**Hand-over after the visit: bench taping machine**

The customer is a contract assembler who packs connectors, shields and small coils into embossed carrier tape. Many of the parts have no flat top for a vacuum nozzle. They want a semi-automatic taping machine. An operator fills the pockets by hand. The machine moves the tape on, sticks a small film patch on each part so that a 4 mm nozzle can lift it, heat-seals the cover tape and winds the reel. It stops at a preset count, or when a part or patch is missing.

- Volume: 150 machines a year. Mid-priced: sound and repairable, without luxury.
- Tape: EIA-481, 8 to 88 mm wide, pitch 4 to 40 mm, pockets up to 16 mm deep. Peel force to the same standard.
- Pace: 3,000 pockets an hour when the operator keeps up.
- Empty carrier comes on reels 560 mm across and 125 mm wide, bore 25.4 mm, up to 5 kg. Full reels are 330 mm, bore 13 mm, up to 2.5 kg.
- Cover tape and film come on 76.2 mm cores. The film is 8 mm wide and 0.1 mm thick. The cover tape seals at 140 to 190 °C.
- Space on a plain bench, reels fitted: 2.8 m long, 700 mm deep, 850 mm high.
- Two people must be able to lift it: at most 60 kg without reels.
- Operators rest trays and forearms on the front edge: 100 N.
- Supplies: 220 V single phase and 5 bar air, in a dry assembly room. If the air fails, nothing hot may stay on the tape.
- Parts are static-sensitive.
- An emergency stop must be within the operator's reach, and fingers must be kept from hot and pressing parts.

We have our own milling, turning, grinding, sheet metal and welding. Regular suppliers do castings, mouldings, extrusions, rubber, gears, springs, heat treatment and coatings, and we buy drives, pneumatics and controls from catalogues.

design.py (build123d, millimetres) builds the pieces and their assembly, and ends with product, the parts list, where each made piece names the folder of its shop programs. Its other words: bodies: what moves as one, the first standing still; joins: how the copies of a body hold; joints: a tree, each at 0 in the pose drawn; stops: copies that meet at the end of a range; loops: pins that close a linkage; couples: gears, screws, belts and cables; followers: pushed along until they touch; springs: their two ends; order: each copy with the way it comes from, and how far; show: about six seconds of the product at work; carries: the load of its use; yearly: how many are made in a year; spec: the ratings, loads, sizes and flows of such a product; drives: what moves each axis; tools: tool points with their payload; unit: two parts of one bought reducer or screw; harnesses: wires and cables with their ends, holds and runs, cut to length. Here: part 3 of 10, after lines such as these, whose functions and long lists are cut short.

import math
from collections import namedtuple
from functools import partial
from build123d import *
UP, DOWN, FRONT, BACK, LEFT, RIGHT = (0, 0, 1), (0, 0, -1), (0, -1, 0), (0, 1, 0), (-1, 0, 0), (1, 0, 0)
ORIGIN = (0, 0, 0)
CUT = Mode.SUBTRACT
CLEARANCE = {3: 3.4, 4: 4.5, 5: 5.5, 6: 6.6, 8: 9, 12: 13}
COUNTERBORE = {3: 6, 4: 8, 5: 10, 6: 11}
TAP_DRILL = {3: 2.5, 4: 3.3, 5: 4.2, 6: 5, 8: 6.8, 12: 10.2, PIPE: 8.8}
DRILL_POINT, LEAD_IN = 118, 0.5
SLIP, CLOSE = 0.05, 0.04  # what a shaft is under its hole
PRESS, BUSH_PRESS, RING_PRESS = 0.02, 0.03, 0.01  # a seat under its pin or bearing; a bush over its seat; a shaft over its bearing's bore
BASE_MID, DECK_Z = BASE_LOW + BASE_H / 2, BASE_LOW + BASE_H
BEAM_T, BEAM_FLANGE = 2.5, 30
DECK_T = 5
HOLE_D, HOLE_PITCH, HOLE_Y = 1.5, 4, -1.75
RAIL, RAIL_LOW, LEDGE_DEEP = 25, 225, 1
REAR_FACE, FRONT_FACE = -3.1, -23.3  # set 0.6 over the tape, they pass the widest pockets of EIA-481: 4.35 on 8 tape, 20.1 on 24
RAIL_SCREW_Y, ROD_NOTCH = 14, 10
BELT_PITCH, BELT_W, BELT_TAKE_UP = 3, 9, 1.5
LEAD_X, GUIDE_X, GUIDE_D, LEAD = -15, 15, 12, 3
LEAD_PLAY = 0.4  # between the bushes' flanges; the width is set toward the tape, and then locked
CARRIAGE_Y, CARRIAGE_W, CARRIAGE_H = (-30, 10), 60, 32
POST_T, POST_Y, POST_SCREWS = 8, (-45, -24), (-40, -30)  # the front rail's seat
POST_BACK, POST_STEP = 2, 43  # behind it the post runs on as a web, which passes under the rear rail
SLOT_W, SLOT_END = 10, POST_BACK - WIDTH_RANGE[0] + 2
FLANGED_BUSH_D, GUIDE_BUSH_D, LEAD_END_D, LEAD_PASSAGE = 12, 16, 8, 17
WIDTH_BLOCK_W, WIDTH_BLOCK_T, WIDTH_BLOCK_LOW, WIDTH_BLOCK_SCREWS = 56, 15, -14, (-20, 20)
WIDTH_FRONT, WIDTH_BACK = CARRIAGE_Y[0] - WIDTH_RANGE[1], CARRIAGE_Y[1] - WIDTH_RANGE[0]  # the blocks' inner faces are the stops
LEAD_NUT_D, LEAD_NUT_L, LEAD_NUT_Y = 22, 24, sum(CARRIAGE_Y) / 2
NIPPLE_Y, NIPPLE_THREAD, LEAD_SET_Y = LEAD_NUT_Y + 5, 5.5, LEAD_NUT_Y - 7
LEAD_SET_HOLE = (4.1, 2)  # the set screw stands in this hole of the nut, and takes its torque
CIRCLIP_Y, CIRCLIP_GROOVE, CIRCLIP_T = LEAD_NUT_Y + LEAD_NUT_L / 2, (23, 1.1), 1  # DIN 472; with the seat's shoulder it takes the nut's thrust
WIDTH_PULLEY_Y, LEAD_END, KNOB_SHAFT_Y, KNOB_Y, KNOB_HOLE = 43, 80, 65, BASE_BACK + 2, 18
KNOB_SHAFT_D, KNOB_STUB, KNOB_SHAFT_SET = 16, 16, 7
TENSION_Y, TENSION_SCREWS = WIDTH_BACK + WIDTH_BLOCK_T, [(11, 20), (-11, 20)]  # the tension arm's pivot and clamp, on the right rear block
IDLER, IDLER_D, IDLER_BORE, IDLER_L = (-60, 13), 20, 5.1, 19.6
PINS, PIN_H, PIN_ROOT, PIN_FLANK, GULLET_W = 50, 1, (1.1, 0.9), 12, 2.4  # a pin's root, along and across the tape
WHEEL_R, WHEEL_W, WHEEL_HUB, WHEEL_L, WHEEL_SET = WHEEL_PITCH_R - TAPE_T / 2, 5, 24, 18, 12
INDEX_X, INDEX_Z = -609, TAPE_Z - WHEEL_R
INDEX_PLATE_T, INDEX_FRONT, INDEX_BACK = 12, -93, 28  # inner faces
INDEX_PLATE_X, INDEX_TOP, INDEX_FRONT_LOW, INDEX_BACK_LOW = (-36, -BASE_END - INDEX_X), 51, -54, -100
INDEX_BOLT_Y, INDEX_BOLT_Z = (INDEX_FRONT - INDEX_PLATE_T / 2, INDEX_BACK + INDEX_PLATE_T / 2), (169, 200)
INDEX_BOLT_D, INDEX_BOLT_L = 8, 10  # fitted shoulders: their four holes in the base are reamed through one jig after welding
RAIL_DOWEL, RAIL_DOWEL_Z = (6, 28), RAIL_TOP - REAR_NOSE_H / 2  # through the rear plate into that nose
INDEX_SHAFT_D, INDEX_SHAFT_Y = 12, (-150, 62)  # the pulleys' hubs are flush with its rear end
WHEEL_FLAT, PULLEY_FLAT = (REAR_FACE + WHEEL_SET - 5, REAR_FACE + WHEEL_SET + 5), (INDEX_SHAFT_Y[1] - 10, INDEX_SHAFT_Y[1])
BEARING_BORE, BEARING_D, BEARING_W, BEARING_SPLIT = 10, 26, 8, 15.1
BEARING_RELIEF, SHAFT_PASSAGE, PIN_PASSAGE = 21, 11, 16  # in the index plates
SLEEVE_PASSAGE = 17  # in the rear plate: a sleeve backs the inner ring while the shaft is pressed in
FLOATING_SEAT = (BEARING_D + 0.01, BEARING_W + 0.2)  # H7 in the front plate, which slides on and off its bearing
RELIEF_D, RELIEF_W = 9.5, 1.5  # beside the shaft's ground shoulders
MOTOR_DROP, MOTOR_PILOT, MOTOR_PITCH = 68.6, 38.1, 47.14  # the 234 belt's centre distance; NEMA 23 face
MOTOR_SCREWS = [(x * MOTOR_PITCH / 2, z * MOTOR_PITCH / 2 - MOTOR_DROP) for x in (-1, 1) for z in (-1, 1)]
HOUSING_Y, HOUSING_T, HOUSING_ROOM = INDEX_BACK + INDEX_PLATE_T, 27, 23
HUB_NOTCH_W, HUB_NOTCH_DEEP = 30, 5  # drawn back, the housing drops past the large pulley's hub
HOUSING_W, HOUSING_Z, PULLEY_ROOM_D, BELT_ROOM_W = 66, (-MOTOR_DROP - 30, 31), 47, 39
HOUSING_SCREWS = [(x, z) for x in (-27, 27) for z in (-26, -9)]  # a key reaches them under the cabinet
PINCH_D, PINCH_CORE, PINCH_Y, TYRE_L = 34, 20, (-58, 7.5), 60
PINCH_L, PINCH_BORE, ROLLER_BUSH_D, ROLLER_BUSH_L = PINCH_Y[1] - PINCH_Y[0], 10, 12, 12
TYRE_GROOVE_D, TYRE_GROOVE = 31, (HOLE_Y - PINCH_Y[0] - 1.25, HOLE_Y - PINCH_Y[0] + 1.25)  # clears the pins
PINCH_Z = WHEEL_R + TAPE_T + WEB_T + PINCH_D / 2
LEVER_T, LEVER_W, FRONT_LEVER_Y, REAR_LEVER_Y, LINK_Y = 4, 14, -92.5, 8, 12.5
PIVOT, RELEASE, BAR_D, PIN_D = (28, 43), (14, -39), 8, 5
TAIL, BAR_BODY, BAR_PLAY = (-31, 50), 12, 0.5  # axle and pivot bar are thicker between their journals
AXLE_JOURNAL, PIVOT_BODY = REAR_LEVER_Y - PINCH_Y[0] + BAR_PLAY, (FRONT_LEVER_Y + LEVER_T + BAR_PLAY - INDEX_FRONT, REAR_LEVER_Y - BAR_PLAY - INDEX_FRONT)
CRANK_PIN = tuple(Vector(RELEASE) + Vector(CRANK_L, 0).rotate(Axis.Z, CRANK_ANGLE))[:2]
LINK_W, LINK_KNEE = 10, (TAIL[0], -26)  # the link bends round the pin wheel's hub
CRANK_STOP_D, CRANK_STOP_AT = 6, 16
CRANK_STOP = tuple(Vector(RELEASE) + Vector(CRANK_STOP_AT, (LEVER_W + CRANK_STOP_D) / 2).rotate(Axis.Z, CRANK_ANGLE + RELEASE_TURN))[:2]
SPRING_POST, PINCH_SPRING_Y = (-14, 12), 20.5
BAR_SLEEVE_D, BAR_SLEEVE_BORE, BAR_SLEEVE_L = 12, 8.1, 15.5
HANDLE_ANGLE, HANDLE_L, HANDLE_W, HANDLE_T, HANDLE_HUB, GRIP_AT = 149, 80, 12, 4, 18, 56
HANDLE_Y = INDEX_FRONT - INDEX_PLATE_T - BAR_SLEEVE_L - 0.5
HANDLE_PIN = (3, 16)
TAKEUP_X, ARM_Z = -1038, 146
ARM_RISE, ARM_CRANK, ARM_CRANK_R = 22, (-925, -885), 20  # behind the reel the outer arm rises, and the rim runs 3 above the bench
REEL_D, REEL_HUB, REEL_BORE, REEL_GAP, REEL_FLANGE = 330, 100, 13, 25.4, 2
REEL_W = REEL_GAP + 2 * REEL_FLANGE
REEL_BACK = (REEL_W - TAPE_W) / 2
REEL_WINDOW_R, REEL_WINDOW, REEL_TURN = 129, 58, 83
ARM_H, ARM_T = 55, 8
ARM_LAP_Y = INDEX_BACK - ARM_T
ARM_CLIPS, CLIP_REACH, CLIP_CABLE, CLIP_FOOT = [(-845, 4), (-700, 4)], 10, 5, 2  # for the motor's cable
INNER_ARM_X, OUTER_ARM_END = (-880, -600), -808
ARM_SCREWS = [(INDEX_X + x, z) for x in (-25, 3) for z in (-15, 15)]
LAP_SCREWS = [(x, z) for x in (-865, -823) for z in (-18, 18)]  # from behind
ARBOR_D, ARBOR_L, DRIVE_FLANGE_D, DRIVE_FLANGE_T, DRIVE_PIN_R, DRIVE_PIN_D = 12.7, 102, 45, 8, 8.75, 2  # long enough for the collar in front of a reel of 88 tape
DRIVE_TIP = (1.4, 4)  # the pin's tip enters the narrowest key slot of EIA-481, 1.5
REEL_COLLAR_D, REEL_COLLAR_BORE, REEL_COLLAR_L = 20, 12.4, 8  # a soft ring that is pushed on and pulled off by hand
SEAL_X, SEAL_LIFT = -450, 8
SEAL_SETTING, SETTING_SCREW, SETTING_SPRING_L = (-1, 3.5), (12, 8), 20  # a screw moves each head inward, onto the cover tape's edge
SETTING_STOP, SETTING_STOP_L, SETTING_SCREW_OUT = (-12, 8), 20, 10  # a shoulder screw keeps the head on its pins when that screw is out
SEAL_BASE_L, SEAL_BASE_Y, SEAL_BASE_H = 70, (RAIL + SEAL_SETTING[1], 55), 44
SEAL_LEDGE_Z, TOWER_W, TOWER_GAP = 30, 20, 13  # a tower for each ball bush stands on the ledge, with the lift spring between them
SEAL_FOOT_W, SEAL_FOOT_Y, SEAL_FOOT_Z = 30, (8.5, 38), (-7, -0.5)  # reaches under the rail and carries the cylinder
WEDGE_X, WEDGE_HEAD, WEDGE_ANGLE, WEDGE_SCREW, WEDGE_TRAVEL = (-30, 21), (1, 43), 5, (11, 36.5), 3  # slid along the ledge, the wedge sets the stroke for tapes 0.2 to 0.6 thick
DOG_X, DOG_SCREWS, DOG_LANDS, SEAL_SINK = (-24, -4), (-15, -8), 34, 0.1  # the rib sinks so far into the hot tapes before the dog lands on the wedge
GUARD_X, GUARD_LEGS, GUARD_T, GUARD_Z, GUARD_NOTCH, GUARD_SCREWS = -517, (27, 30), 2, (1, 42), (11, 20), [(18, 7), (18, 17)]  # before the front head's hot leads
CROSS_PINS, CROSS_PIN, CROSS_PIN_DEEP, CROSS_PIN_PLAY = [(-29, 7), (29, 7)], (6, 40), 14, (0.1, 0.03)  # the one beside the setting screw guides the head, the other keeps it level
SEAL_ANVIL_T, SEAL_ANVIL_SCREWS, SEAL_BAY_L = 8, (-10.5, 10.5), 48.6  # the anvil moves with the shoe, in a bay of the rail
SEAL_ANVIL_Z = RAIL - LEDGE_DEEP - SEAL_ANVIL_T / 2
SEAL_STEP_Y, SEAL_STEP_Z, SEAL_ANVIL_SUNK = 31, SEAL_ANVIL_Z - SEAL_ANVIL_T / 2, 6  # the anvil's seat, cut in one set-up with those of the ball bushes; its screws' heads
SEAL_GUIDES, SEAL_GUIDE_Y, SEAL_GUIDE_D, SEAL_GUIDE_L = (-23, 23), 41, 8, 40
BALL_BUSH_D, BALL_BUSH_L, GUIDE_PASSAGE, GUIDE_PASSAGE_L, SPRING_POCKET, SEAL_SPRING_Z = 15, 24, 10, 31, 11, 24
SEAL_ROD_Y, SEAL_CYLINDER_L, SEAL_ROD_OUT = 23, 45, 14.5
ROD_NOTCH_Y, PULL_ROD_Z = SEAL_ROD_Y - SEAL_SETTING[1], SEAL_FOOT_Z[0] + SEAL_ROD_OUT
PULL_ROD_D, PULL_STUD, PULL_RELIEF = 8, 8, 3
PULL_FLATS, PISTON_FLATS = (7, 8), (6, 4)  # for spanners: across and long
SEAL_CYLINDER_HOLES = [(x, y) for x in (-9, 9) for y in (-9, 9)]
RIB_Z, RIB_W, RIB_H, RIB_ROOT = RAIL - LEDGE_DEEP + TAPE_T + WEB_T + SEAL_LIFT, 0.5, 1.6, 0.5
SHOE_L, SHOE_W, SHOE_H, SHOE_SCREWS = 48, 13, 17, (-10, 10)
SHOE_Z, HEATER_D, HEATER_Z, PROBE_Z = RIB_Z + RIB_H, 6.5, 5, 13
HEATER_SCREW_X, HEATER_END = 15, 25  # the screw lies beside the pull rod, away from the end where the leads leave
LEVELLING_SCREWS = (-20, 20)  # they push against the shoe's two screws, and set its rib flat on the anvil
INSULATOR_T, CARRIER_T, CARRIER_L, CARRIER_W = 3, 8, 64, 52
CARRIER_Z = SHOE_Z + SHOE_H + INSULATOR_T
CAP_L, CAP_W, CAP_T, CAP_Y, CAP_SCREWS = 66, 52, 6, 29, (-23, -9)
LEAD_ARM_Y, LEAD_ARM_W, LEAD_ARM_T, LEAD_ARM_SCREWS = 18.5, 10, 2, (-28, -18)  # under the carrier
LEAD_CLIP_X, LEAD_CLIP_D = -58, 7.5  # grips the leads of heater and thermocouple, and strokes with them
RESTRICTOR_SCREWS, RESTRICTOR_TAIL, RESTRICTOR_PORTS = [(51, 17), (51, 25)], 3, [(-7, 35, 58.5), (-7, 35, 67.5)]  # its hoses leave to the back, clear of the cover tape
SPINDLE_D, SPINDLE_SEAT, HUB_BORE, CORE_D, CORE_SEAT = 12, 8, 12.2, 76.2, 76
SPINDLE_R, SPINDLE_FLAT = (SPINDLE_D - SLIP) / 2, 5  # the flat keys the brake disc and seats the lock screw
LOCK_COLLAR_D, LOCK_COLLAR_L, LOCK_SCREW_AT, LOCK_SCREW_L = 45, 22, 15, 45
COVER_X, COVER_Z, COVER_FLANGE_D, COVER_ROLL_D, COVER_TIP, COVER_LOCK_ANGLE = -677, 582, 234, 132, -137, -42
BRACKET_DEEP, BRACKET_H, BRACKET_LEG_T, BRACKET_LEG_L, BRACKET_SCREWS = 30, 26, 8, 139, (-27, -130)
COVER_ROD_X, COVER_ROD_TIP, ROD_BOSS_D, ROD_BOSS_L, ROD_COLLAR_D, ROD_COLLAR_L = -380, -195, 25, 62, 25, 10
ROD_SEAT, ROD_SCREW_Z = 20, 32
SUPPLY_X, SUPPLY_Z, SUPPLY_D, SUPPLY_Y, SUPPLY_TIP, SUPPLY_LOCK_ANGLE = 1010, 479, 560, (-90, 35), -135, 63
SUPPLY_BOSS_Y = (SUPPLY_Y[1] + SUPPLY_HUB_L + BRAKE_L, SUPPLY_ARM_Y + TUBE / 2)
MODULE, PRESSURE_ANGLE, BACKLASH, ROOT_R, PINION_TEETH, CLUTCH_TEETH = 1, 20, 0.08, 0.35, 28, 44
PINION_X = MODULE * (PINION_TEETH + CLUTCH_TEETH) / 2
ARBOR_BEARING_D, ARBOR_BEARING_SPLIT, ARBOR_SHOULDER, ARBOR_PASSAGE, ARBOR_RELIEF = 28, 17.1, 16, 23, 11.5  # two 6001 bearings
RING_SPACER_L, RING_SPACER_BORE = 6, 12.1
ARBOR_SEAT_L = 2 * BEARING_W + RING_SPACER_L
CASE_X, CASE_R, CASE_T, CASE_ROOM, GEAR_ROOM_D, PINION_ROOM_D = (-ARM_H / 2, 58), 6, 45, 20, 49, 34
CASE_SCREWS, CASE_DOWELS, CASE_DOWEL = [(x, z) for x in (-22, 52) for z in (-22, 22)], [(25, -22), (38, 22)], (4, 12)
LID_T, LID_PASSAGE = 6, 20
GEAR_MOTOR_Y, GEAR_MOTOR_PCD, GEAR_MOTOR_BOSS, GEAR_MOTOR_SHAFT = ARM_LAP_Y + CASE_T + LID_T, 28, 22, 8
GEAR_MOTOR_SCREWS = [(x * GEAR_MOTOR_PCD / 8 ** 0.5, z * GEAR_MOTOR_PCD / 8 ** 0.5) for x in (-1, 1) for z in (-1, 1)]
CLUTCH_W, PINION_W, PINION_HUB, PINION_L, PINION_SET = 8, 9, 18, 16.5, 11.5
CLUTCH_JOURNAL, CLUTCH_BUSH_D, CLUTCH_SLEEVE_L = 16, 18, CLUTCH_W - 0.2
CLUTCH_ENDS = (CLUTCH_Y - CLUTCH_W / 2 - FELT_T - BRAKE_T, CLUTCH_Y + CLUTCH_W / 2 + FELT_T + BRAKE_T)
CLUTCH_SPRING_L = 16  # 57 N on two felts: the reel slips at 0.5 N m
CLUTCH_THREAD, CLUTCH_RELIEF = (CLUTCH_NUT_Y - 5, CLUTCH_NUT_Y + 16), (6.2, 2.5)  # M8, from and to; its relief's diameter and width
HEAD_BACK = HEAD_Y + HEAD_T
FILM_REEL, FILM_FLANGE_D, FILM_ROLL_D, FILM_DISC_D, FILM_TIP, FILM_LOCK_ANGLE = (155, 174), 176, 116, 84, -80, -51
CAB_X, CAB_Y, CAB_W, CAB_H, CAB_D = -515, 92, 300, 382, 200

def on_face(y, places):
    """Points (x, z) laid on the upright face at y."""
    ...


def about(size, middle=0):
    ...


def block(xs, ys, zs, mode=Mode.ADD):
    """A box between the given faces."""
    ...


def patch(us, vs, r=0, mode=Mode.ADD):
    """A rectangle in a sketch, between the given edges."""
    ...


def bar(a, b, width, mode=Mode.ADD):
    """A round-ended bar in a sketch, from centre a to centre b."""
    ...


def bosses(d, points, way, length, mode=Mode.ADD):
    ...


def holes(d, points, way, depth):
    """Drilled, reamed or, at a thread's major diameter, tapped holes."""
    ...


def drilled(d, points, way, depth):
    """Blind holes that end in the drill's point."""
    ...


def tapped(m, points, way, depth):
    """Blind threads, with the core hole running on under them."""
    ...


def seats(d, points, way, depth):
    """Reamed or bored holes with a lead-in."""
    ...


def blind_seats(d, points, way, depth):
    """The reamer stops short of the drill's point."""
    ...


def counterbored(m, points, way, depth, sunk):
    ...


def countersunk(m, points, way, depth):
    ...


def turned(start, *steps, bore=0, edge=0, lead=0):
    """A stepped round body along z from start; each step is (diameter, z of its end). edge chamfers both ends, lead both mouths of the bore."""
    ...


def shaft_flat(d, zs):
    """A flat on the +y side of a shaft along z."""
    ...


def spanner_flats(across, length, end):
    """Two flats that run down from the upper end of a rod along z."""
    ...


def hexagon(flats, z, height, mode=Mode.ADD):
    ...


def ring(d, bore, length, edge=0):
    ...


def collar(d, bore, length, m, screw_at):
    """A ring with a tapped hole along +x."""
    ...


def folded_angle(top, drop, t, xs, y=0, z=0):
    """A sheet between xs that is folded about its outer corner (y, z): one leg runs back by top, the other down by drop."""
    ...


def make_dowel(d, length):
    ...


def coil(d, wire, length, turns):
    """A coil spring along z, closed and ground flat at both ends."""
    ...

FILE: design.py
# ======== Width setting

def make_width_block():
    top = DECK_Z - DECK_T - BASE_MID
    with BuildPart() as piece:
        with BuildSketch(Plane.XZ):
            patch(about(WIDTH_BLOCK_W), (WIDTH_BLOCK_LOW, top))
            bar((0, CARRIAGE_H / 2), (0, top), SLOT_W, CUT)  # lets the carriage's post through
        extrude(amount=WIDTH_BLOCK_T / 2, both=True)
        for side, way in ((-1, BACK), (1, FRONT)):
            seats(FLANGED_BUSH_D, [(LEAD_X, side * WIDTH_BLOCK_T / 2, 0)], way, WIDTH_BLOCK_T)
            seats(GUIDE_D, [(GUIDE_X, side * WIDTH_BLOCK_T / 2, 0)], way, WIDTH_BLOCK_T)
        holes(4, on_face(-WIDTH_BLOCK_T / 2, TENSION_SCREWS), BACK, WIDTH_BLOCK_T)
        tapped(5, [(x, 0, top) for x in WIDTH_BLOCK_SCREWS], DOWN, 14)
        holes(4, [(GUIDE_X, 0, 0)], DOWN, -WIDTH_BLOCK_LOW)
    return piece.part


def make_carriage():
    top, length = RAIL_LOW - BASE_MID, CARRIAGE_Y[1] - CARRIAGE_Y[0]
    with BuildPart() as carriage:
        block(about(CARRIAGE_W), CARRIAGE_Y, about(CARRIAGE_H))
        block(about(POST_T), (POST_Y[0], POST_BACK), (CARRIAGE_H / 2, POST_STEP))
        block(about(POST_T), POST_Y, (CARRIAGE_H / 2, top))
        seats(LEAD_NUT_D, [(LEAD_X, CARRIAGE_Y[1], 0)], FRONT, (length + LEAD_NUT_L) / 2)
        holes(LEAD_PASSAGE, [(LEAD_X, CARRIAGE_Y[1], 0)], FRONT, length)
        holes(CIRCLIP_GROOVE[0], [(LEAD_X, CIRCLIP_Y, 0)], BACK, CIRCLIP_GROOVE[1])
        seats(GUIDE_BUSH_D, [(GUIDE_X, CARRIAGE_Y[1], 0)], FRONT, length)
        holes(4, [(LEAD_X, LEAD_SET_Y, 0)], DOWN, CARRIAGE_H / 2)
        holes(6, [(LEAD_X, NIPPLE_Y, 0)], DOWN, CARRIAGE_H / 2)
        holes(4, [(GUIDE_X, LEAD_NUT_Y, 0)], DOWN, CARRIAGE_H / 2)
        tapped(4, [(0, y, top) for y in POST_SCREWS], DOWN, 13)
    return carriage.part


def make_guide_shaft():
    return ring(GUIDE_D - 0.01, 0, WIDTH_BACK - WIDTH_FRONT + 2 * WIDTH_BLOCK_T, 0.5)


def make_lead_screw():
    """Tr12 x 3; z is the machine's y."""
    with BuildPart() as screw:
        turned(WIDTH_FRONT - 12, (LEAD_END_D - 0.01, WIDTH_FRONT + 2 + LEAD_PLAY / 2), (12, WIDTH_BACK - 2 - LEAD_PLAY / 2), (LEAD_END_D - 0.01, LEAD_END), edge=0.5)
        shaft_flat(LEAD_END_D, (WIDTH_PULLEY_Y, LEAD_END))
    return screw.part


def make_lead_nut():
    """z is the machine's y. Grease runs round the groove and through the hole to the thread."""
    (start, end), groove = about(LEAD_NUT_L, LEAD_NUT_Y), about(7, NIPPLE_Y)
    with BuildPart() as nut:
        turned(start, (LEAD_NUT_D - CLOSE, groove[0]), (LEAD_NUT_D - 3, groove[1]), (LEAD_NUT_D - CLOSE, end), bore=12.1, edge=0.5)
        holes(3, [(0, 0, NIPPLE_Y)], FRONT, LEAD_NUT_D)
        holes(LEAD_SET_HOLE[0], [(0, -LEAD_NUT_D / 2, LEAD_SET_Y)], BACK, LEAD_SET_HOLE[1])
    return nut.part


def make_nut_circlip():
    r = CIRCLIP_GROOVE[0] / 2
    with BuildPart() as circlip:
        with BuildSketch():
            Circle(r)
            with Locations((0, 0.5)):
                Circle(r - 2, mode=CUT)
            with PolarLocations(r - 2.2, 2, 70, 80):  # lugs for the pliers
                Circle(2)
                Circle(1, mode=CUT)
            patch(about(3), (0, r), mode=CUT)
        extrude(amount=CIRCLIP_T)
    return circlip.part


def make_knob_shaft():
    length = KNOB_Y - KNOB_SHAFT_Y
    with BuildPart() as shaft:
        turned(0, (KNOB_SHAFT_D, length), (LEAD_END_D - SLIP, length + KNOB_STUB), edge=0.5)
        blind_seats(LEAD_END_D, [ORIGIN], UP, LEAD_END - KNOB_SHAFT_Y + 1)
        holes(4, [(0, 0, KNOB_SHAFT_SET)], BACK, KNOB_SHAFT_D / 2)
        shaft_flat(LEAD_END_D, (length + 2, length + KNOB_STUB))
    return shaft.part


def make_width_knob():
    with BuildPart() as knob:
        turned(0, (20, 14), (50, 30), edge=1.5)
        with Locations((0, 0, 22)), PolarLocations(28, 10):
            Cylinder(5.5, 16, mode=CUT)
        holes(8, [ORIGIN], UP, 18)
        holes(4, [(0, 0, 8)], BACK, 10)
    return knob.part


def make_tension_arm():
    pivot, (x, z) = TENSION_SCREWS
    with BuildPart() as arm:
        lever((pivot, CLEARANCE[4]), ((x, z), CLEARANCE[4]), (IDLER, 4), width=16)
        with BuildSketch(Plane.XZ):
            bar((x, z - BELT_TAKE_UP), (x, z + BELT_TAKE_UP), CLEARANCE[4])
        extrude(amount=-LEVER_T, mode=CUT)
    return arm.part


def make_belt_idler():
    return ring(IDLER_D, IDLER_BORE, IDLER_L, 0.5)

# ======== Index drive

def index_plate(side, low, seat, passage):
    """What both plates have: the inner face lies on y = 0, side is the way that is outward."""
    out, bolts = (0, side, 0), [(INDEX_PLATE_X[1], side * INDEX_PLATE_T / 2, z - INDEX_Z) for z in INDEX_BOLT_Z]
    block(INDEX_PLATE_X, (0, side * INDEX_PLATE_T), (low, INDEX_TOP))
    seats(seat[0], [ORIGIN], out, seat[1])  # for a 6000 bearing
    holes(BEARING_RELIEF, [ORIGIN], out, BEARING_W + 1)
    holes(passage, [ORIGIN], out, INDEX_PLATE_T)
    holes(CLEARANCE[4], on_face(0, [PIVOT]), out, INDEX_PLATE_T)
    seats(BAR_D, on_face(0, [RELEASE]), out, INDEX_PLATE_T)
    tapped(6, bolts, LEFT, 20)
    seats(INDEX_BOLT_D, bolts, LEFT, INDEX_BOLT_L - BEAM_T + 0.5)


def make_front_index_plate():
    with BuildPart() as plate:
        index_plate(-1, INDEX_FRONT_LOW, FLOATING_SEAT, SHAFT_PASSAGE)
        fillet(plate.edges().filter_by(Axis.Y).group_by(Axis.X)[0], 3)
    return plate.part


def make_rear_index_plate():
    with BuildPart() as plate:
        index_plate(1, INDEX_BACK_LOW, (BEARING_D - PRESS, BEARING_W), SLEEVE_PASSAGE)  # N7: this bearing locates the shaft
        fillet(plate.edges().filter_by(Axis.Y).group_by(Axis.X)[0], 3)
        with BuildSketch(Plane.XZ):  # lets the lever's pin in
            patch((TAIL[0] - 2 * PIN_PASSAGE, TAIL[0] + PIN_PASSAGE / 2), (INDEX_TOP - PIN_PASSAGE / 2, INDEX_TOP + PIN_PASSAGE), 7)
        extrude(amount=-INDEX_PLATE_T, mode=CUT)
        holes(4, on_face(0, [SPRING_POST, *HOUSING_SCREWS]), BACK, INDEX_PLATE_T)
        seats(CRANK_STOP_D - PRESS, on_face(0, [CRANK_STOP]), BACK, INDEX_PLATE_T)
        seats(RAIL_DOWEL[0] - PRESS, [(0, 0, RAIL_DOWEL_Z - INDEX_Z)], BACK, INDEX_PLATE_T)
        holes(5, [(x - INDEX_X, 0, ARM_Z + z - INDEX_Z) for x, z in ARM_SCREWS], BACK, INDEX_PLATE_T)
    return plate.part


def make_rail_dowel():
    with BuildPart() as dowel:
        add(make_dowel(*RAIL_DOWEL))
        drilled(TAP_DRILL[4], [ORIGIN], UP, 10)
    return dowel.part


def make_index_shaft():
    """z is the machine's y; the seats of the 6000 bearings are m5."""
    end, seat = BEARING_BORE - CLOSE, BEARING_BORE + RING_PRESS
    with BuildPart() as shaft:
        turned(INDEX_SHAFT_Y[0], (end, INDEX_FRONT - BEARING_W), (seat, INDEX_FRONT - RELIEF_W), (RELIEF_D, INDEX_FRONT), (INDEX_SHAFT_D - CLOSE, INDEX_BACK),
               (RELIEF_D, INDEX_BACK + RELIEF_W), (seat, INDEX_BACK + BEARING_W), (end, INDEX_SHAFT_Y[1]), edge=0.5)
        shaft_flat(INDEX_SHAFT_D, WHEEL_FLAT)
        shaft_flat(BEARING_BORE, PULLEY_FLAT)
    return shaft.part


def gullet():
    """The round-bottomed gap between two pins, on +x."""
    half, flare = math.pi / PINS - PIN_ROOT[0] / 2 / WHEEL_R, math.pi / PINS + math.radians(PIN_FLANK)
    x, y = WHEEL_R * math.cos(half), WHEEL_R * math.sin(half)
    out = (x + 2 * PIN_H, y + 2 * PIN_H * math.tan(flare))
    bottom = Edge.make_tangent_arc((x, y), (x - out[0], y - out[1]), (x, -y))
    return Face(Wire([bottom, *Wire.make_polygon([(x, -y), (out[0], -out[1]), out, (x, y)], close=False).edges()]))


def make_pin_wheel():
    """Tapered pins for the 1.5 sprocket holes of EIA-481, at a pitch of 4; the tape's edge lies on the plain rim behind them."""
    z, taper = HOLE_Y - REAR_FACE, PIN_H * math.tan(math.radians(PIN_FLANK))
    root, tip = about(PIN_ROOT[1], z), about(PIN_ROOT[1] - 2 * taper, z)
    with BuildPart() as wheel:
        turned(0, (2 * WHEEL_R, WHEEL_W), (WHEEL_HUB, WHEEL_L), bore=INDEX_SHAFT_D, edge=0.3, lead=LEAD_IN)
        fillet(wheel.edges().sort_by_distance((0, WHEEL_HUB / 2, WHEEL_W))[0], 1)
        with BuildSketch(Plane.XZ):
            Polygon((WHEEL_R, root[0]), (WHEEL_R + PIN_H, tip[0]), (WHEEL_R + PIN_H, tip[1]), (WHEEL_R, root[1]), align=None)
        revolve(axis=Axis.Z)
        with BuildSketch(), PolarLocations(0, PINS, 180 / PINS):
            add(gullet())
        extrude(amount=GULLET_W, mode=CUT)
        holes(4, [(0, 0, WHEEL_SET)], BACK, WHEEL_HUB)
    return wheel.part


def make_belt_housing():
    with BuildPart() as housing:
        with BuildSketch(Plane.XZ):
            patch(about(HOUSING_W), HOUSING_Z, 4)
        extrude(amount=-HOUSING_T)
        with BuildSketch(Plane.XZ):
            Circle(PULLEY_ROOM_D / 2)
            bar((0, 0), (0, -MOTOR_DROP), BELT_ROOM_W)
        extrude(amount=-HOUSING_ROOM, mode=CUT)
        block(about(HUB_NOTCH_W), (0, HUB_NOTCH_DEEP), (0, HOUSING_Z[1]), CUT)
        with BuildSketch(Plane.XZ):  # slots to tension the belt
            for x, z in HOUSING_SCREWS:
                bar((x, z - BELT_TAKE_UP), (x, z + BELT_TAKE_UP), CLEARANCE[4])
        extrude(amount=-HOUSING_T, mode=CUT)
        seats(MOTOR_PILOT, [(0, HOUSING_T, -MOTOR_DROP)], FRONT, HOUSING_T)
        tapped(4, on_face(HOUSING_T, MOTOR_SCREWS), FRONT, 10)
    return housing.part


def make_index_motor():
    corners = [(x, z + MOTOR_DROP) for x, z in MOTOR_SCREWS]
    with BuildPart() as motor:
        block(about(56.4), about(56.4), (-56, 0))
        chamfer(motor.edges().filter_by(Axis.Z), 3)
        for x, y in corners:  # room for the screw heads
            block(about(16, x * 1.14), about(16, y * 1.14), (-56, -5), CUT)
        bosses(MOTOR_PILOT - SLIP, [ORIGIN], UP, 1.6)
        holes(5.1, [(x, y, 0) for x, y in corners], DOWN, 5)
        holes(8.1, [(0, 0, 1.6)], DOWN, 20)
    return motor.part


def motor_shaft(d, length, flat):
    """A D shaft whose flat, 15 long, faces +y."""
    with BuildPart() as shaft:
        turned(-15, (d - 0.01, length), edge=0.4)
        block(about(d), (d / 2 - flat, d), (length - 15, length), CUT)
    return shaft.part


def make_index_motor_shaft():
    return motor_shaft(8, 21, 0.5)


def make_pinch_core():
    with BuildPart() as core:
        turned(0, (PINCH_CORE - 0.1, PINCH_L), bore=PINCH_BORE, edge=0.5)  # under the tyre's bore by the glue line
        seats(ROLLER_BUSH_D, [ORIGIN], UP, ROLLER_BUSH_L)
        seats(ROLLER_BUSH_D, [(0, 0, PINCH_L)], DOWN, ROLLER_BUSH_L)
    return core.part


def make_pinch_tyre():
    with BuildPart() as tyre:
        turned(0, (PINCH_D, TYRE_GROOVE[0]), (TYRE_GROOVE_D, TYRE_GROOVE[1]), (PINCH_D, TYRE_L), bore=PINCH_CORE, edge=0.5)
    return tyre.part


def tie_bar(*steps):
    with BuildPart() as rod:
        turned(0, *steps, edge=0.3)
        tapped(4, [ORIGIN], UP, 11)
        tapped(4, [(0, 0, steps[-1][1])], DOWN, 11)
    return rod.part


def make_pinch_axle():
    """z runs forward from the rear lever; the shoulder keeps the roller over the pins."""
    return tie_bar((BAR_D - SLIP, AXLE_JOURNAL), (BAR_BODY, REAR_LEVER_Y - FRONT_LEVER_Y - LEVER_T))


def make_pivot_bar():
    return tie_bar((BAR_D - SLIP, PIVOT_BODY[0]), (BAR_BODY, PIVOT_BODY[1]), (BAR_D - SLIP, INDEX_BACK - INDEX_FRONT))


def make_bar_sleeve():
    return ring(BAR_SLEEVE_D, BAR_SLEEVE_BORE, BAR_SLEEVE_L, 0.3)


def lever(*eyes, width=LEVER_W):
    """A flat lever through eyes (centre, hole), its front face on y = 0; an eye without a hole is a knee."""
    with BuildSketch(Plane.XZ, mode=Mode.PRIVATE) as outline:
        for (a, _), (b, _) in zip(eyes, eyes[1:]):
            bar(a, b, width)
        for centre, d in eyes:
            if d:
                with Locations(centre):
                    Circle(d / 2, mode=CUT)
    extrude(outline.sketch, LEVER_T, dir=BACK)


def make_front_pinch_lever():
    with BuildPart() as piece:
        lever((PIVOT, BAR_D), ((0, PINCH_Z), CLEARANCE[4]))
        countersunk(4, [(0, 0, PINCH_Z)], BACK, LEVER_T)
    return piece.part


def make_rear_pinch_lever():
    with BuildPart() as piece:
        lever((PIVOT, BAR_D), ((0, PINCH_Z), CLEARANCE[4]), (TAIL, 4))
    return piece.part


def make_release_link():
    with BuildPart() as piece:
        lever((CRANK_PIN, PIN_D), (LINK_KNEE, 0), (TAIL, PIN_D), width=LINK_W)
        fillet(piece.edges().filter_by(Axis.Y).sort_by_distance((LINK_KNEE[0] + LINK_W, 0, LINK_KNEE[1] + LINK_W))[0], LINK_W / 2)
    return piece.part


def make_release_crank():
    with BuildPart() as piece:
        lever((RELEASE, BAR_D), (CRANK_PIN, 4))
    return piece.part


def make_release_shaft():
    """z is the machine's y."""
    with BuildPart() as shaft:
        turned(HANDLE_Y - HANDLE_W, (BAR_D - SLIP, HOUSING_Y - 2), edge=0.4)
        holes(HANDLE_PIN[0] - PRESS, [(0, -BAR_D / 2, HANDLE_Y - HANDLE_W / 2)], BACK, BAR_D)
    return shaft.part


def make_release_handle():
    """It points along +x; z is along its shaft."""
    with BuildPart() as handle:
        with BuildSketch() as outline:
            Circle(HANDLE_HUB / 2)
            patch((0, HANDLE_L), about(HANDLE_T))
            fillet(outline.vertices().filter_by(lambda v: 0 < v.X < HANDLE_HUB / 2), 6)
        extrude(amount=HANDLE_W)
        seats(BAR_D, [ORIGIN], UP, HANDLE_W)
        holes(HANDLE_PIN[0] - PRESS, [(0, -HANDLE_HUB / 2, HANDLE_W / 2)], BACK, HANDLE_HUB)
        holes(4, [(GRIP_AT, -HANDLE_T / 2, HANDLE_W / 2)], BACK, HANDLE_T)
    return handle.part


def make_handle_tip():
    with BuildPart() as tip:
        block((HANDLE_L - 8, HANDLE_L + 2), about(HANDLE_T + 4), (-2, HANDLE_W + 2))
        fillet(tip.edges(), 1.5)
        block((HANDLE_L - 8, HANDLE_L), about(HANDLE_T), (0, HANDLE_W), CUT)
    return tip.part


def make_handle_grip():
    with BuildPart() as grip:
        turned(-HANDLE_T, (4, 0), (9, 22), (14, 30), edge=0.5)
    return grip.part


def make_pinch_spring():
    """A tension spring along x whose hooks lie round two pins."""
    length, wire, leg, turns = math.dist(SPRING_POST, TAIL), 1, 5.5, 26
    r, body = (PIN_D + wire) / 2, length - 2 * leg
    winding = Plane.YZ.offset(leg) * Edge.make_helix(body / turns, body, r)
    hooks = [Wire([Edge.make_line((x + side * leg, r), (x, r)), Edge.make_three_point_arc((x, r), (x - side * r, 0), (x, -r))]) for x, side in ((0, 1), (length, -1))]
    with BuildPart() as spring:
        for x in (leg, length - leg):  # the bends into the hooks
            block(about(1.1 * wire, x), about(1.1 * wire, r), about(1.1 * wire))
        for path in (*hooks, winding):
            with BuildSketch(Plane(path @ 0, z_dir=path % 0)):
                Circle(wire / 2)
            sweep(path=path, is_frenet=path is winding)
    return spring.part


# ======== Take-up

def make_inner_arm():
    """x is counted from its left end."""
    start = INNER_ARM_X[0]
    with BuildPart() as arm:
        block((0, INNER_ARM_X[1] - start), (0, ARM_T), about(ARM_H))
        holes(CLEARANCE[5], [(x - start, 0, z) for x, z in ARM_SCREWS + LAP_SCREWS], BACK, ARM_T)
        tapped(3, [(x - start, ARM_T, z) for x, z in ARM_CLIPS], FRONT, 5)
    return arm.part


def make_outer_arm():
    middle = [(CASE_X[0], 0), (ARM_CRANK[0] - TAKEUP_X, 0), (ARM_CRANK[1] - TAKEUP_X, -ARM_RISE), (OUTER_ARM_END - TAKEUP_X, -ARM_RISE)]
    with BuildPart() as arm:
        with BuildSketch(Plane.XZ) as outline:
            Polygon(*[(x, z - side * ARM_H / 2) for side in (1, -1) for x, z in middle[::side]], align=None)
            fillet(outline.vertices().sort_by(Axis.X)[2:-2], ARM_CRANK_R)
            fillet(outline.vertices().group_by(Axis.X)[0], CASE_R)  # this end covers the gear case
        extrude(amount=-ARM_T)
        holes(ARBOR_PASSAGE, [ORIGIN], BACK, ARM_T)
        countersunk(4, on_face(0, CASE_SCREWS), BACK, ARM_T)
        holes(5, [(x - TAKEUP_X, 0, z - ARM_RISE) for x, z in LAP_SCREWS], BACK, ARM_T)
    return arm.part


def make_take_up_motor():
    with BuildPart() as motor:
        turned(-102.5, (14, -96.5), (35.8, -39.5), (36, 0), (GEAR_MOTOR_BOSS - SLIP, 2.5))
        holes(8.1, [(0, 0, 2.5)], DOWN, 20)
        holes(3, [(x, y, 0) for x, y in GEAR_MOTOR_SCREWS], DOWN, 7)
    return motor.part


def make_take_up_motor_shaft():
    return motor_shaft(GEAR_MOTOR_SHAFT, 20, 1)


def make_gear_case():
    """Its front lies on the outer arm, which shuts the bearings in; the gears run in the room behind them."""
    with BuildPart() as case:
        with BuildSketch(Plane.XZ):
            patch(CASE_X, about(ARM_H), CASE_R)
        extrude(amount=-CASE_T)
        with BuildSketch(Plane.XZ.offset(-CASE_T)):
            Circle(GEAR_ROOM_D / 2)
            bar((0, 0), (PINION_X, 0), PINION_ROOM_D)
        extrude(amount=CASE_ROOM, mode=CUT)
        seats(ARBOR_BEARING_D - PRESS, [ORIGIN], BACK, ARBOR_SEAT_L)  # N7 seat of two 6001 bearings
        holes(ARBOR_PASSAGE, [ORIGIN], BACK, CASE_T)
        for y, way in ((0, BACK), (CASE_T, FRONT)):
            tapped(4, on_face(y, CASE_SCREWS), way, 12)
        blind_seats(CASE_DOWEL[0] - PRESS, on_face(CASE_T, CASE_DOWELS), FRONT, CASE_DOWEL[1] - LID_T + 1)
    return case.part


def make_gear_case_lid():
    with BuildPart() as lid:
        with BuildSketch(Plane.XZ):
            patch(CASE_X, about(ARM_H), CASE_R)
        extrude(amount=-LID_T)
        holes(LID_PASSAGE, [ORIGIN], BACK, LID_T)
        holes(GEAR_MOTOR_BOSS, [(PINION_X, 0, 0)], BACK, LID_T)
        countersunk(3, [(PINION_X + x, 0, z) for x, z in GEAR_MOTOR_SCREWS], BACK, LID_T)
        holes(CLEARANCE[4], on_face(0, CASE_SCREWS), BACK, LID_T)
        seats(CASE_DOWEL[0] + PRESS, on_face(0, CASE_DOWELS), BACK, LID_T)  # slides onto the m6 dowels
    return lid.part


def gear_teeth(teeth, width):
    """Cuts the involute gaps of a spur gear that stands on z = 0, with a tooth on +x."""
    pitch_r, pressure = MODULE * teeth / 2, math.radians(PRESSURE_ANGLE)
    base_r, root_r, end_r = pitch_r * math.cos(pressure), pitch_r - 1.25 * MODULE, pitch_r + 1.25 * MODULE

    def flank(r):
        roll = math.acos(min(base_r / r, 1))
        half = (math.pi * MODULE / 2 + BACKLASH) / (2 * pitch_r) + math.tan(roll) - roll - math.tan(pressure) + pressure
        return r * math.cos(half), r * math.sin(half)

    upper = [flank(root_r + (end_r - root_r) * k / 6) for k in range(7)]
    lower = [(x, -y) for x, y in upper]
    with BuildSketch(mode=Mode.PRIVATE) as gap:
        with BuildLine():
            Spline(*upper)
            Line(upper[-1], lower[-1])
            Spline(*lower)
            Line(lower[0], upper[0])
        make_face()
        fillet(gap.vertices().group_by(Axis.X)[0], ROOT_R)
    with BuildSketch(mode=Mode.PRIVATE) as gaps, PolarLocations(0, teeth, 180 / teeth):
        add(gap.sketch)
    extrude(gaps.sketch, width, dir=UP, mode=CUT)


def make_clutch_gear():
    """Its dry bush runs free on the clutch sleeve; it drives the arbor through the felts on its faces."""
    with BuildPart() as gear:
        turned(0, (MODULE * (CLUTCH_TEETH + 2), CLUTCH_W), bore=CLUTCH_BUSH_D, edge=0.3, lead=LEAD_IN)
        gear_teeth(CLUTCH_TEETH, CLUTCH_W)
    return gear.part


def make_clutch_bush():
    return ring(CLUTCH_BUSH_D + 0.08, CLUTCH_JOURNAL + 0.02, CLUTCH_SLEEVE_L, 0.3)


def make_clutch_sleeve():
    """A round journal for the clutch gear: it covers the arbor's flat, which turns it."""
    with BuildSketch() as hole:
        Circle(SPINDLE_D / 2)
        patch((SPINDLE_FLAT + 0.15, SPINDLE_D), about(SPINDLE_D), mode=CUT)
        fillet(hole.vertices().group_by(Axis.X)[-1], 1.6)
    with BuildPart() as sleeve:
        turned(0, (CLUTCH_JOURNAL - CLOSE, CLUTCH_SLEEVE_L), edge=0.3)
        extrude(hole.sketch, CLUTCH_SLEEVE_L, mode=CUT)
    return sleeve.part


def make_pinion():
    with BuildPart() as pinion:
        turned(0, (MODULE * (PINION_TEETH + 2), PINION_W), (PINION_HUB, PINION_L), bore=GEAR_MOTOR_SHAFT, edge=0.3, lead=LEAD_IN)
        gear_teeth(PINION_TEETH, PINION_W)
        holes(4, [(0, 0, PINION_SET)], BACK, PINION_HUB)
    return pinion.part


def on_arbor(*ys):
    """The machine's values of y along the arbor's own z."""
    return [REEL_BACK - y for y in ys]


def make_reel_arbor():
    """For the 13 bore of an EIA-481 reel, which seats on z = 0; the seat of the 6001 bearings is m5."""
    neck, tail, shoulder, clutch = on_arbor(*CLUTCH_THREAD, ARM_LAP_Y, CLUTCH_ENDS[0])
    with BuildPart() as arbor:
        turned(tail, (8, neck - CLUTCH_RELIEF[1]), (CLUTCH_RELIEF[0], neck), (2 * SPINDLE_R, shoulder - ARBOR_SEAT_L), (SPINDLE_D + RING_PRESS, shoulder - RELIEF_W),
               (ARBOR_RELIEF, shoulder), (ARBOR_SHOULDER, -DRIVE_FLANGE_T), (ARBOR_D - CLOSE, ARBOR_L), edge=1)
        shaft_flat(ARBOR_D, (1 - DRIVE_FLANGE_T, 0))
        block(about(SPINDLE_D), (SPINDLE_FLAT, SPINDLE_D), (neck, clutch + 1), CUT)  # keys the clutch's discs
    return arbor.part


def make_drive_flange():
    """Its pin enters a key slot of the reel."""
    with BuildPart() as flange:
        turned(-DRIVE_FLANGE_T, (DRIVE_FLANGE_D, 0), bore=ARBOR_D, edge=1, lead=LEAD_IN)
        holes(4, [(0, 0, -DRIVE_FLANGE_T / 2)], BACK, DRIVE_FLANGE_D)
        holes(DRIVE_PIN_D - PRESS, [(DRIVE_PIN_R, 0, 0)], DOWN, DRIVE_FLANGE_T)
    return flange.part


def make_drive_pin():
    with BuildPart() as pin:
        turned(-DRIVE_FLANGE_T, (DRIVE_PIN_D, 0), DRIVE_TIP, edge=0.3)
    return pin.part


def make_ring_spacer():
    return ring(ARBOR_SHOULDER, RING_SPACER_BORE, RING_SPACER_L, 0.3)


def make_clutch_spring():
    return coil(16, 1.8, CLUTCH_SPRING_L, 5)


def make_reel_collar():
    return ring(REEL_COLLAR_D, REEL_COLLAR_BORE, REEL_COLLAR_L, 1)


def make_take_up_reel():
    reach = math.tan(math.radians(REEL_WINDOW / 2)) * REEL_D
    with BuildSketch() as window:
        Polygon((0, 0), (REEL_D, -reach), (REEL_D, reach), align=None)
        Circle(REEL_WINDOW_R, mode=Mode.INTERSECT)
        Circle(REEL_HUB / 2 + 1, mode=CUT)
        fillet(window.vertices(), 8)
    with BuildPart() as reel:
        turned(0, (REEL_D, REEL_FLANGE), (REEL_HUB, REEL_W - REEL_FLANGE), (REEL_D, REEL_W), bore=REEL_BORE)
        with BuildSketch():
            with PolarLocations(0, 3):
                add(window.sketch)
            with PolarLocations(8, 3):  # key slots
                Rectangle(5, 2.2)
        extrude(amount=REEL_W, mode=CUT)
        with Locations(ORIGIN, (0, 0, REEL_W)), PolarLocations(32, 3, 20):
            Cylinder(9, 12, mode=CUT)
        for z, depth in ((0, 1), (REEL_W, -1)):  # the hub's faces lie below the flanges
            with BuildSketch(Plane.XY.offset(z)):
                Circle(REEL_HUB / 2 - REEL_FLANGE)
                Circle(REEL_BORE, mode=CUT)
            extrude(amount=depth, mode=CUT)
    return reel.part


# ======== Seal heads

def make_seal_base():
    (wall, back), low = SEAL_BASE_Y, SEAL_FOOT_Z[0]
    guides = [(x, SEAL_GUIDE_Y, SEAL_BASE_H) for x in SEAL_GUIDES]
    with BuildPart() as base:
        with BuildSketch(Plane.YZ):
            patch(SEAL_BASE_Y, (SEAL_FOOT_Z[1], SEAL_STEP_Z))
            patch((SEAL_STEP_Y, back), (SEAL_FOOT_Z[1], SEAL_LEDGE_Z))
        extrude(amount=SEAL_BASE_L / 2, both=True)
        block(about(SEAL_FOOT_W), SEAL_FOOT_Y, SEAL_FOOT_Z)
        with BuildSketch(Plane.XY.offset(SEAL_LEDGE_Z)):
            bar(*[(x, SEAL_GUIDE_Y) for x in SEAL_GUIDES], TOWER_W)
            patch(about(TOWER_GAP), SEAL_BASE_Y, mode=CUT)
        extrude(amount=SEAL_BASE_H - SEAL_LEDGE_Z)
        tapped(4, on_face(SEAL_GUIDE_Y + TOWER_W / 2, [WEDGE_SCREW]), FRONT, 10)
        seats(BALL_BUSH_D - PRESS, guides, DOWN, BALL_BUSH_L)
        holes(GUIDE_PASSAGE, guides, DOWN, GUIDE_PASSAGE_L)
        holes(SPRING_POCKET, [(0, SEAL_GUIDE_Y, SEAL_SPRING_Z)], UP, SEAL_BASE_H)
        holes(CLEARANCE[PULL_ROD_D], [(0, SEAL_ROD_Y, low)], UP, -low)
        holes(3, [(x, SEAL_ROD_Y + y, low) for x, y in SEAL_CYLINDER_HOLES if y < 0], UP, -low)
        tapped(3, [(x, SEAL_ROD_Y + y, low) for x, y in SEAL_CYLINDER_HOLES if y > 0], UP, 6.5)
        for pin, play in zip(on_face(wall, CROSS_PINS), CROSS_PIN_PLAY):
            seats(CROSS_PIN[0] + play, [pin], BACK, back - wall)
        counterbored(5, on_face(wall, [SETTING_SCREW]), BACK, back - wall, RAIL + SETTING_SPRING_L - wall)  # the setting screw in its spring
        counterbored(5, on_face(back, [SETTING_STOP]), FRONT, back - wall, back - RAIL - SETTING_STOP_L - SEAL_SETTING[0])
        counterbored(4, [(x, back, SEAL_ANVIL_Z) for x in SEAL_ANVIL_SCREWS], FRONT, back - SEAL_STEP_Y, SEAL_ANVIL_SUNK)
        tapped(3, [(-SEAL_BASE_L / 2, y, z) for y, z in RESTRICTOR_SCREWS], RIGHT, 7)
    return base.part


def make_seal_anvil(wall=SEAL_STEP_Y):
    """It carries the tape's flange under the shoe's rib. Ground on top, underside and back, it sits in the base's step, level with the rail's ledge."""
    with BuildPart() as anvil:
        with BuildSketch():
            patch(about(SHOE_L), (0, wall), 1)
            bar((0, SEAL_ROD_Y), (0, 2 * wall), ROD_NOTCH, CUT)
        extrude(amount=SEAL_ANVIL_T / 2, both=True)
        tapped(4, [(x, wall, 0) for x in SEAL_ANVIL_SCREWS], FRONT, 10)
    return anvil.part


def on_wedge(x, lift=0):
    """The point at x that lies lift above the wedge's slope."""
    return (x, DOG_LANDS + lift + (x - sum(DOG_X) / 2) * math.tan(math.radians(WEDGE_ANGLE)))


def make_stop_wedge():
    """It lies on the base's ledge, and a thumb screw clamps it to a tower."""
    (tip, end), (neck, top), (x, z) = WEDGE_X, WEDGE_HEAD, WEDGE_SCREW
    with BuildPart() as wedge:
        with BuildSketch(Plane.XZ) as outline:
            Polygon((tip, SEAL_LEDGE_Z), (end, SEAL_LEDGE_Z), (end, top), (neck, top), on_wedge(neck), on_wedge(tip), align=None)
            fillet(outline.vertices().sort_by(Axis.Y)[-3:], 1.5)
            bar((x - WEDGE_TRAVEL, z), (x + WEDGE_TRAVEL, z), CLEARANCE[4], CUT)
        extrude(amount=-LEVER_T)
    return wedge.part

def make_stop_dog():
    """It hangs from the carrier's outer edge."""
    top = CARRIER_Z + CARRIER_T - 0.3
    with BuildPart() as dog:
        with BuildSketch(Plane.XZ) as outline:
            Polygon(*[on_wedge(x, SEAL_LIFT + SEAL_SINK) for x in DOG_X], (DOG_X[1], top), (DOG_X[0], top), align=None)
            fillet(outline.vertices(), 1.5)
        extrude(amount=-LEVER_T)
        holes(CLEARANCE[3], [(x, 0, CARRIER_Z + CARRIER_T / 2) for x in DOG_SCREWS], BACK, LEVER_T)
    return dog.part


def make_lead_guard():
    """x is up; one leg lies on the rail's face, z = 0, and the other stands out from it."""
    with BuildPart() as guard:
        folded_angle(*GUARD_LEGS, GUARD_T, GUARD_Z)
        block((0, GUARD_NOTCH[1]), (0, GUARD_T), (-GUARD_LEGS[1], -GUARD_NOTCH[0]), CUT)
        fillet(guard.edges().filter_by(Axis.Y).group_by(Axis.Z)[0] + guard.edges().filter_by(Axis.Z).group_by(Axis.Y)[-1], 3)
        holes(CLEARANCE[3], [(z, x, 0) for x, z in GUARD_SCREWS], DOWN, GUARD_T)
    return guard.part


def make_setting_spring():
    return coil(9, 1.2, SETTING_SPRING_L, 9)


def make_shoe_carrier():
    with BuildPart() as carrier:
        block(about(CARRIER_L), (0, CARRIER_W), (0, CARRIER_T))
        seats(SEAL_GUIDE_D - BUSH_PRESS, [(x, SEAL_GUIDE_Y, 0) for x in SEAL_GUIDES], UP, CARRIER_T)
        countersunk(4, [(0, SEAL_ROD_Y, CARRIER_T)], DOWN, CARRIER_T)
        countersunk(3, [(x, SHOE_W / 2, CARRIER_T) for x in SHOE_SCREWS], DOWN, CARRIER_T)
        holes(4, [(x, SHOE_W / 2, 0) for x in LEVELLING_SCREWS], UP, CARRIER_T)
        holes(4, [(hand * x, CAP_Y, 0) for x in CAP_SCREWS for hand in (-1, 1)], UP, CARRIER_T)
        holes(3, [(hand * x, LEAD_ARM_Y, 0) for x in LEAD_ARM_SCREWS for hand in (-1, 1)], UP, CARRIER_T)
        tapped(3, [(x, CARRIER_W, CARRIER_T / 2) for x in DOG_SCREWS], FRONT, 9)
    return carrier.part


def make_lead_arm():
    with BuildPart() as arm:
        with BuildSketch():
            bar((LEAD_CLIP_X, 0), (LEAD_ARM_SCREWS[1], 0), LEAD_ARM_W)
        extrude(amount=LEAD_ARM_T)
        holes(CLEARANCE[3], [(x, 0, 0) for x in (LEAD_CLIP_X, *LEAD_ARM_SCREWS)], UP, LEAD_ARM_T)
    return arm.part


def make_shoe():
    with BuildPart() as shoe:
        with BuildSketch(Plane.YZ):
            patch((0, SHOE_W), (-RIB_H, SHOE_H))
            patch((RIB_W, 2 * SHOE_W), (-SHOE_H, 0), RIB_ROOT, CUT)  # leaves the rib, over the anvil's edge
        extrude(amount=SHOE_L / 2, both=True)
        holes(HEATER_D, [(-SHOE_L / 2, SHOE_W / 2, HEATER_Z)], RIGHT, SHOE_L)
        for end in (-1, 1):  # the thermocouple goes in at either end
            tapped(4, [(end * SHOE_L / 2, SHOE_W / 2, PROBE_Z)], (-end, 0, 0), 8)
        tapped(3, [(x, SHOE_W / 2, SHOE_H) for x in SHOE_SCREWS], DOWN, 5.8)
        holes(3, [(end * HEATER_SCREW_X, SHOE_W / 2, HEATER_Z) for end in (-1, 1)], BACK, SHOE_W)
    return shoe.part


def make_shoe_insulator():
    with BuildPart() as insulator:
        block(about(SHOE_L), (0, SHOE_W), (0, INSULATOR_T))
        holes(CLEARANCE[3], [(x, SHOE_W / 2, 0) for x in SHOE_SCREWS], UP, INSULATOR_T)
    return insulator.part


def make_head_cap():
    with BuildPart() as cap:
        with BuildSketch():
            RectangleRounded(CAP_L, CAP_W, 2)
        extrude(amount=CAP_T)
        counterbored(4, [(x, 0, CAP_T) for x in CAP_SCREWS], DOWN, CAP_T, 3)
    return cap.part


def make_pull_rod():
    length = CARRIER_Z - PULL_ROD_Z
    with BuildPart() as rod:
        turned(-PULL_STUD, (4, -RELIEF_W), (PULL_RELIEF, 0), (PULL_ROD_D, length), edge=0.4)
        spanner_flats(*PULL_FLATS, length)
        tapped(4, [(0, 0, length)], DOWN, 11)
    return rod.part


def make_seal_cylinder():
    """Compact cylinder 16 x 10: the face that the rod comes out of lies on z = 0, the ports face -x."""
    with BuildPart() as body:
        with BuildSketch():
            RectangleRounded(29, 29, 3)
            with Locations(*SEAL_CYLINDER_HOLES):
                Circle(3.3 / 2, mode=CUT)
            with PolarLocations(13, 3, -90, 180, endpoint=True):  # sensor grooves
                Rectangle(4, 5, mode=CUT)
        extrude(amount=-SEAL_CYLINDER_L)
        holes(8.1, [ORIGIN], DOWN, 36)
        holes(5, [(-14.5, 0, z) for z in (-6, 6 - SEAL_CYLINDER_L)], RIGHT, 4.5)
    return body.part


def make_seal_cylinder_rod():
    with BuildPart() as rod:
        turned(-26, (8, SEAL_ROD_OUT), edge=0.4)
        spanner_flats(*PISTON_FLATS, SEAL_ROD_OUT)
        holes(4, [(0, 0, SEAL_ROD_OUT)], DOWN, 10)
    return rod.part


def make_lift_spring():
    return coil(10, 1, CARRIER_Z - SEAL_SPRING_Z, 12)


def make_heater():
    with BuildPart() as heater:
        turned(-20, (HEATER_D - CLOSE, 20), (6, HEATER_END))
    return heater.part


def make_thermocouple():
    with BuildPart() as probe:
        turned(-6, (4, 0), (3, 12))
        hexagon(6, 0, 3)
    return probe.part


# ======== Unwinders and cover tape guides

def spindle(length):
    """It stands out length from its holder's face on z = 0, and is screwed from behind."""
    with BuildPart() as rod:
        turned(-SPINDLE_SEAT, (2 * SPINDLE_R, length), edge=0.8)
        tapped(6, [(0, 0, -SPINDLE_SEAT)], UP, 18)
        block((SPINDLE_FLAT, SPINDLE_D), about(SPINDLE_D), (-SPINDLE_SEAT, length), CUT)
    return rod.part


def spindle_seat(point, depth):
    seats(SPINDLE_D, [point], BACK, SPINDLE_SEAT)
    holes(CLEARANCE[6], [point], BACK, depth)


def make_cover_spindle():
    return spindle(CAB_Y - COVER_TIP)


def make_film_spindle():
    return spindle(HEAD_BACK - FILM_TIP)


def make_supply_spindle():
    return spindle(SUPPLY_BOSS_Y[0] - SUPPLY_TIP)


def make_cover_rod():
    return ring(2 * SPINDLE_R, 0, CAB_Y - ROD_BOSS_L - COVER_ROD_TIP + ROD_SEAT, 0.8)


def make_rod_boss():
    with BuildPart() as boss:
        turned(0, (ROD_BOSS_D, ROD_BOSS_L), bore=CLEARANCE[6], edge=1)
        seats(SPINDLE_D, [(0, 0, ROD_BOSS_L)], DOWN, ROD_SEAT)
        holes(COUNTERBORE[6], [(0, 0, ROD_SCREW_Z)], UP, ROD_BOSS_L)
        holes(4, [(0, 0, ROD_BOSS_L - ROD_SEAT / 2)], FRONT, ROD_BOSS_D)
    return boss.part


def make_shaft_collar():
    return collar(ROD_COLLAR_D, SPINDLE_D + 0.1, ROD_COLLAR_L, 4, ROD_COLLAR_L / 2)


def make_lock_collar():
    return collar(LOCK_COLLAR_D, SPINDLE_D, LOCK_COLLAR_L, 6, LOCK_SCREW_AT)


def make_cover_bracket():
    wall = CAB_X - CAB_W / 2 - COVER_X
    with BuildPart() as bracket:
        with BuildSketch(Plane.XZ) as side:
            Rectangle(2 * wall, BRACKET_H)
            patch((wall - BRACKET_LEG_T, wall), (-BRACKET_LEG_L, 0))
            fillet(side.vertices().sort_by_distance((wall - BRACKET_LEG_T, -BRACKET_H / 2))[0], 6)
        extrude(amount=-BRACKET_DEEP)
        spindle_seat(ORIGIN, BRACKET_DEEP)
        holes(CLEARANCE[5], [(wall, BRACKET_DEEP / 2, z) for z in BRACKET_SCREWS], LEFT, BRACKET_LEG_T)
    return bracket.part
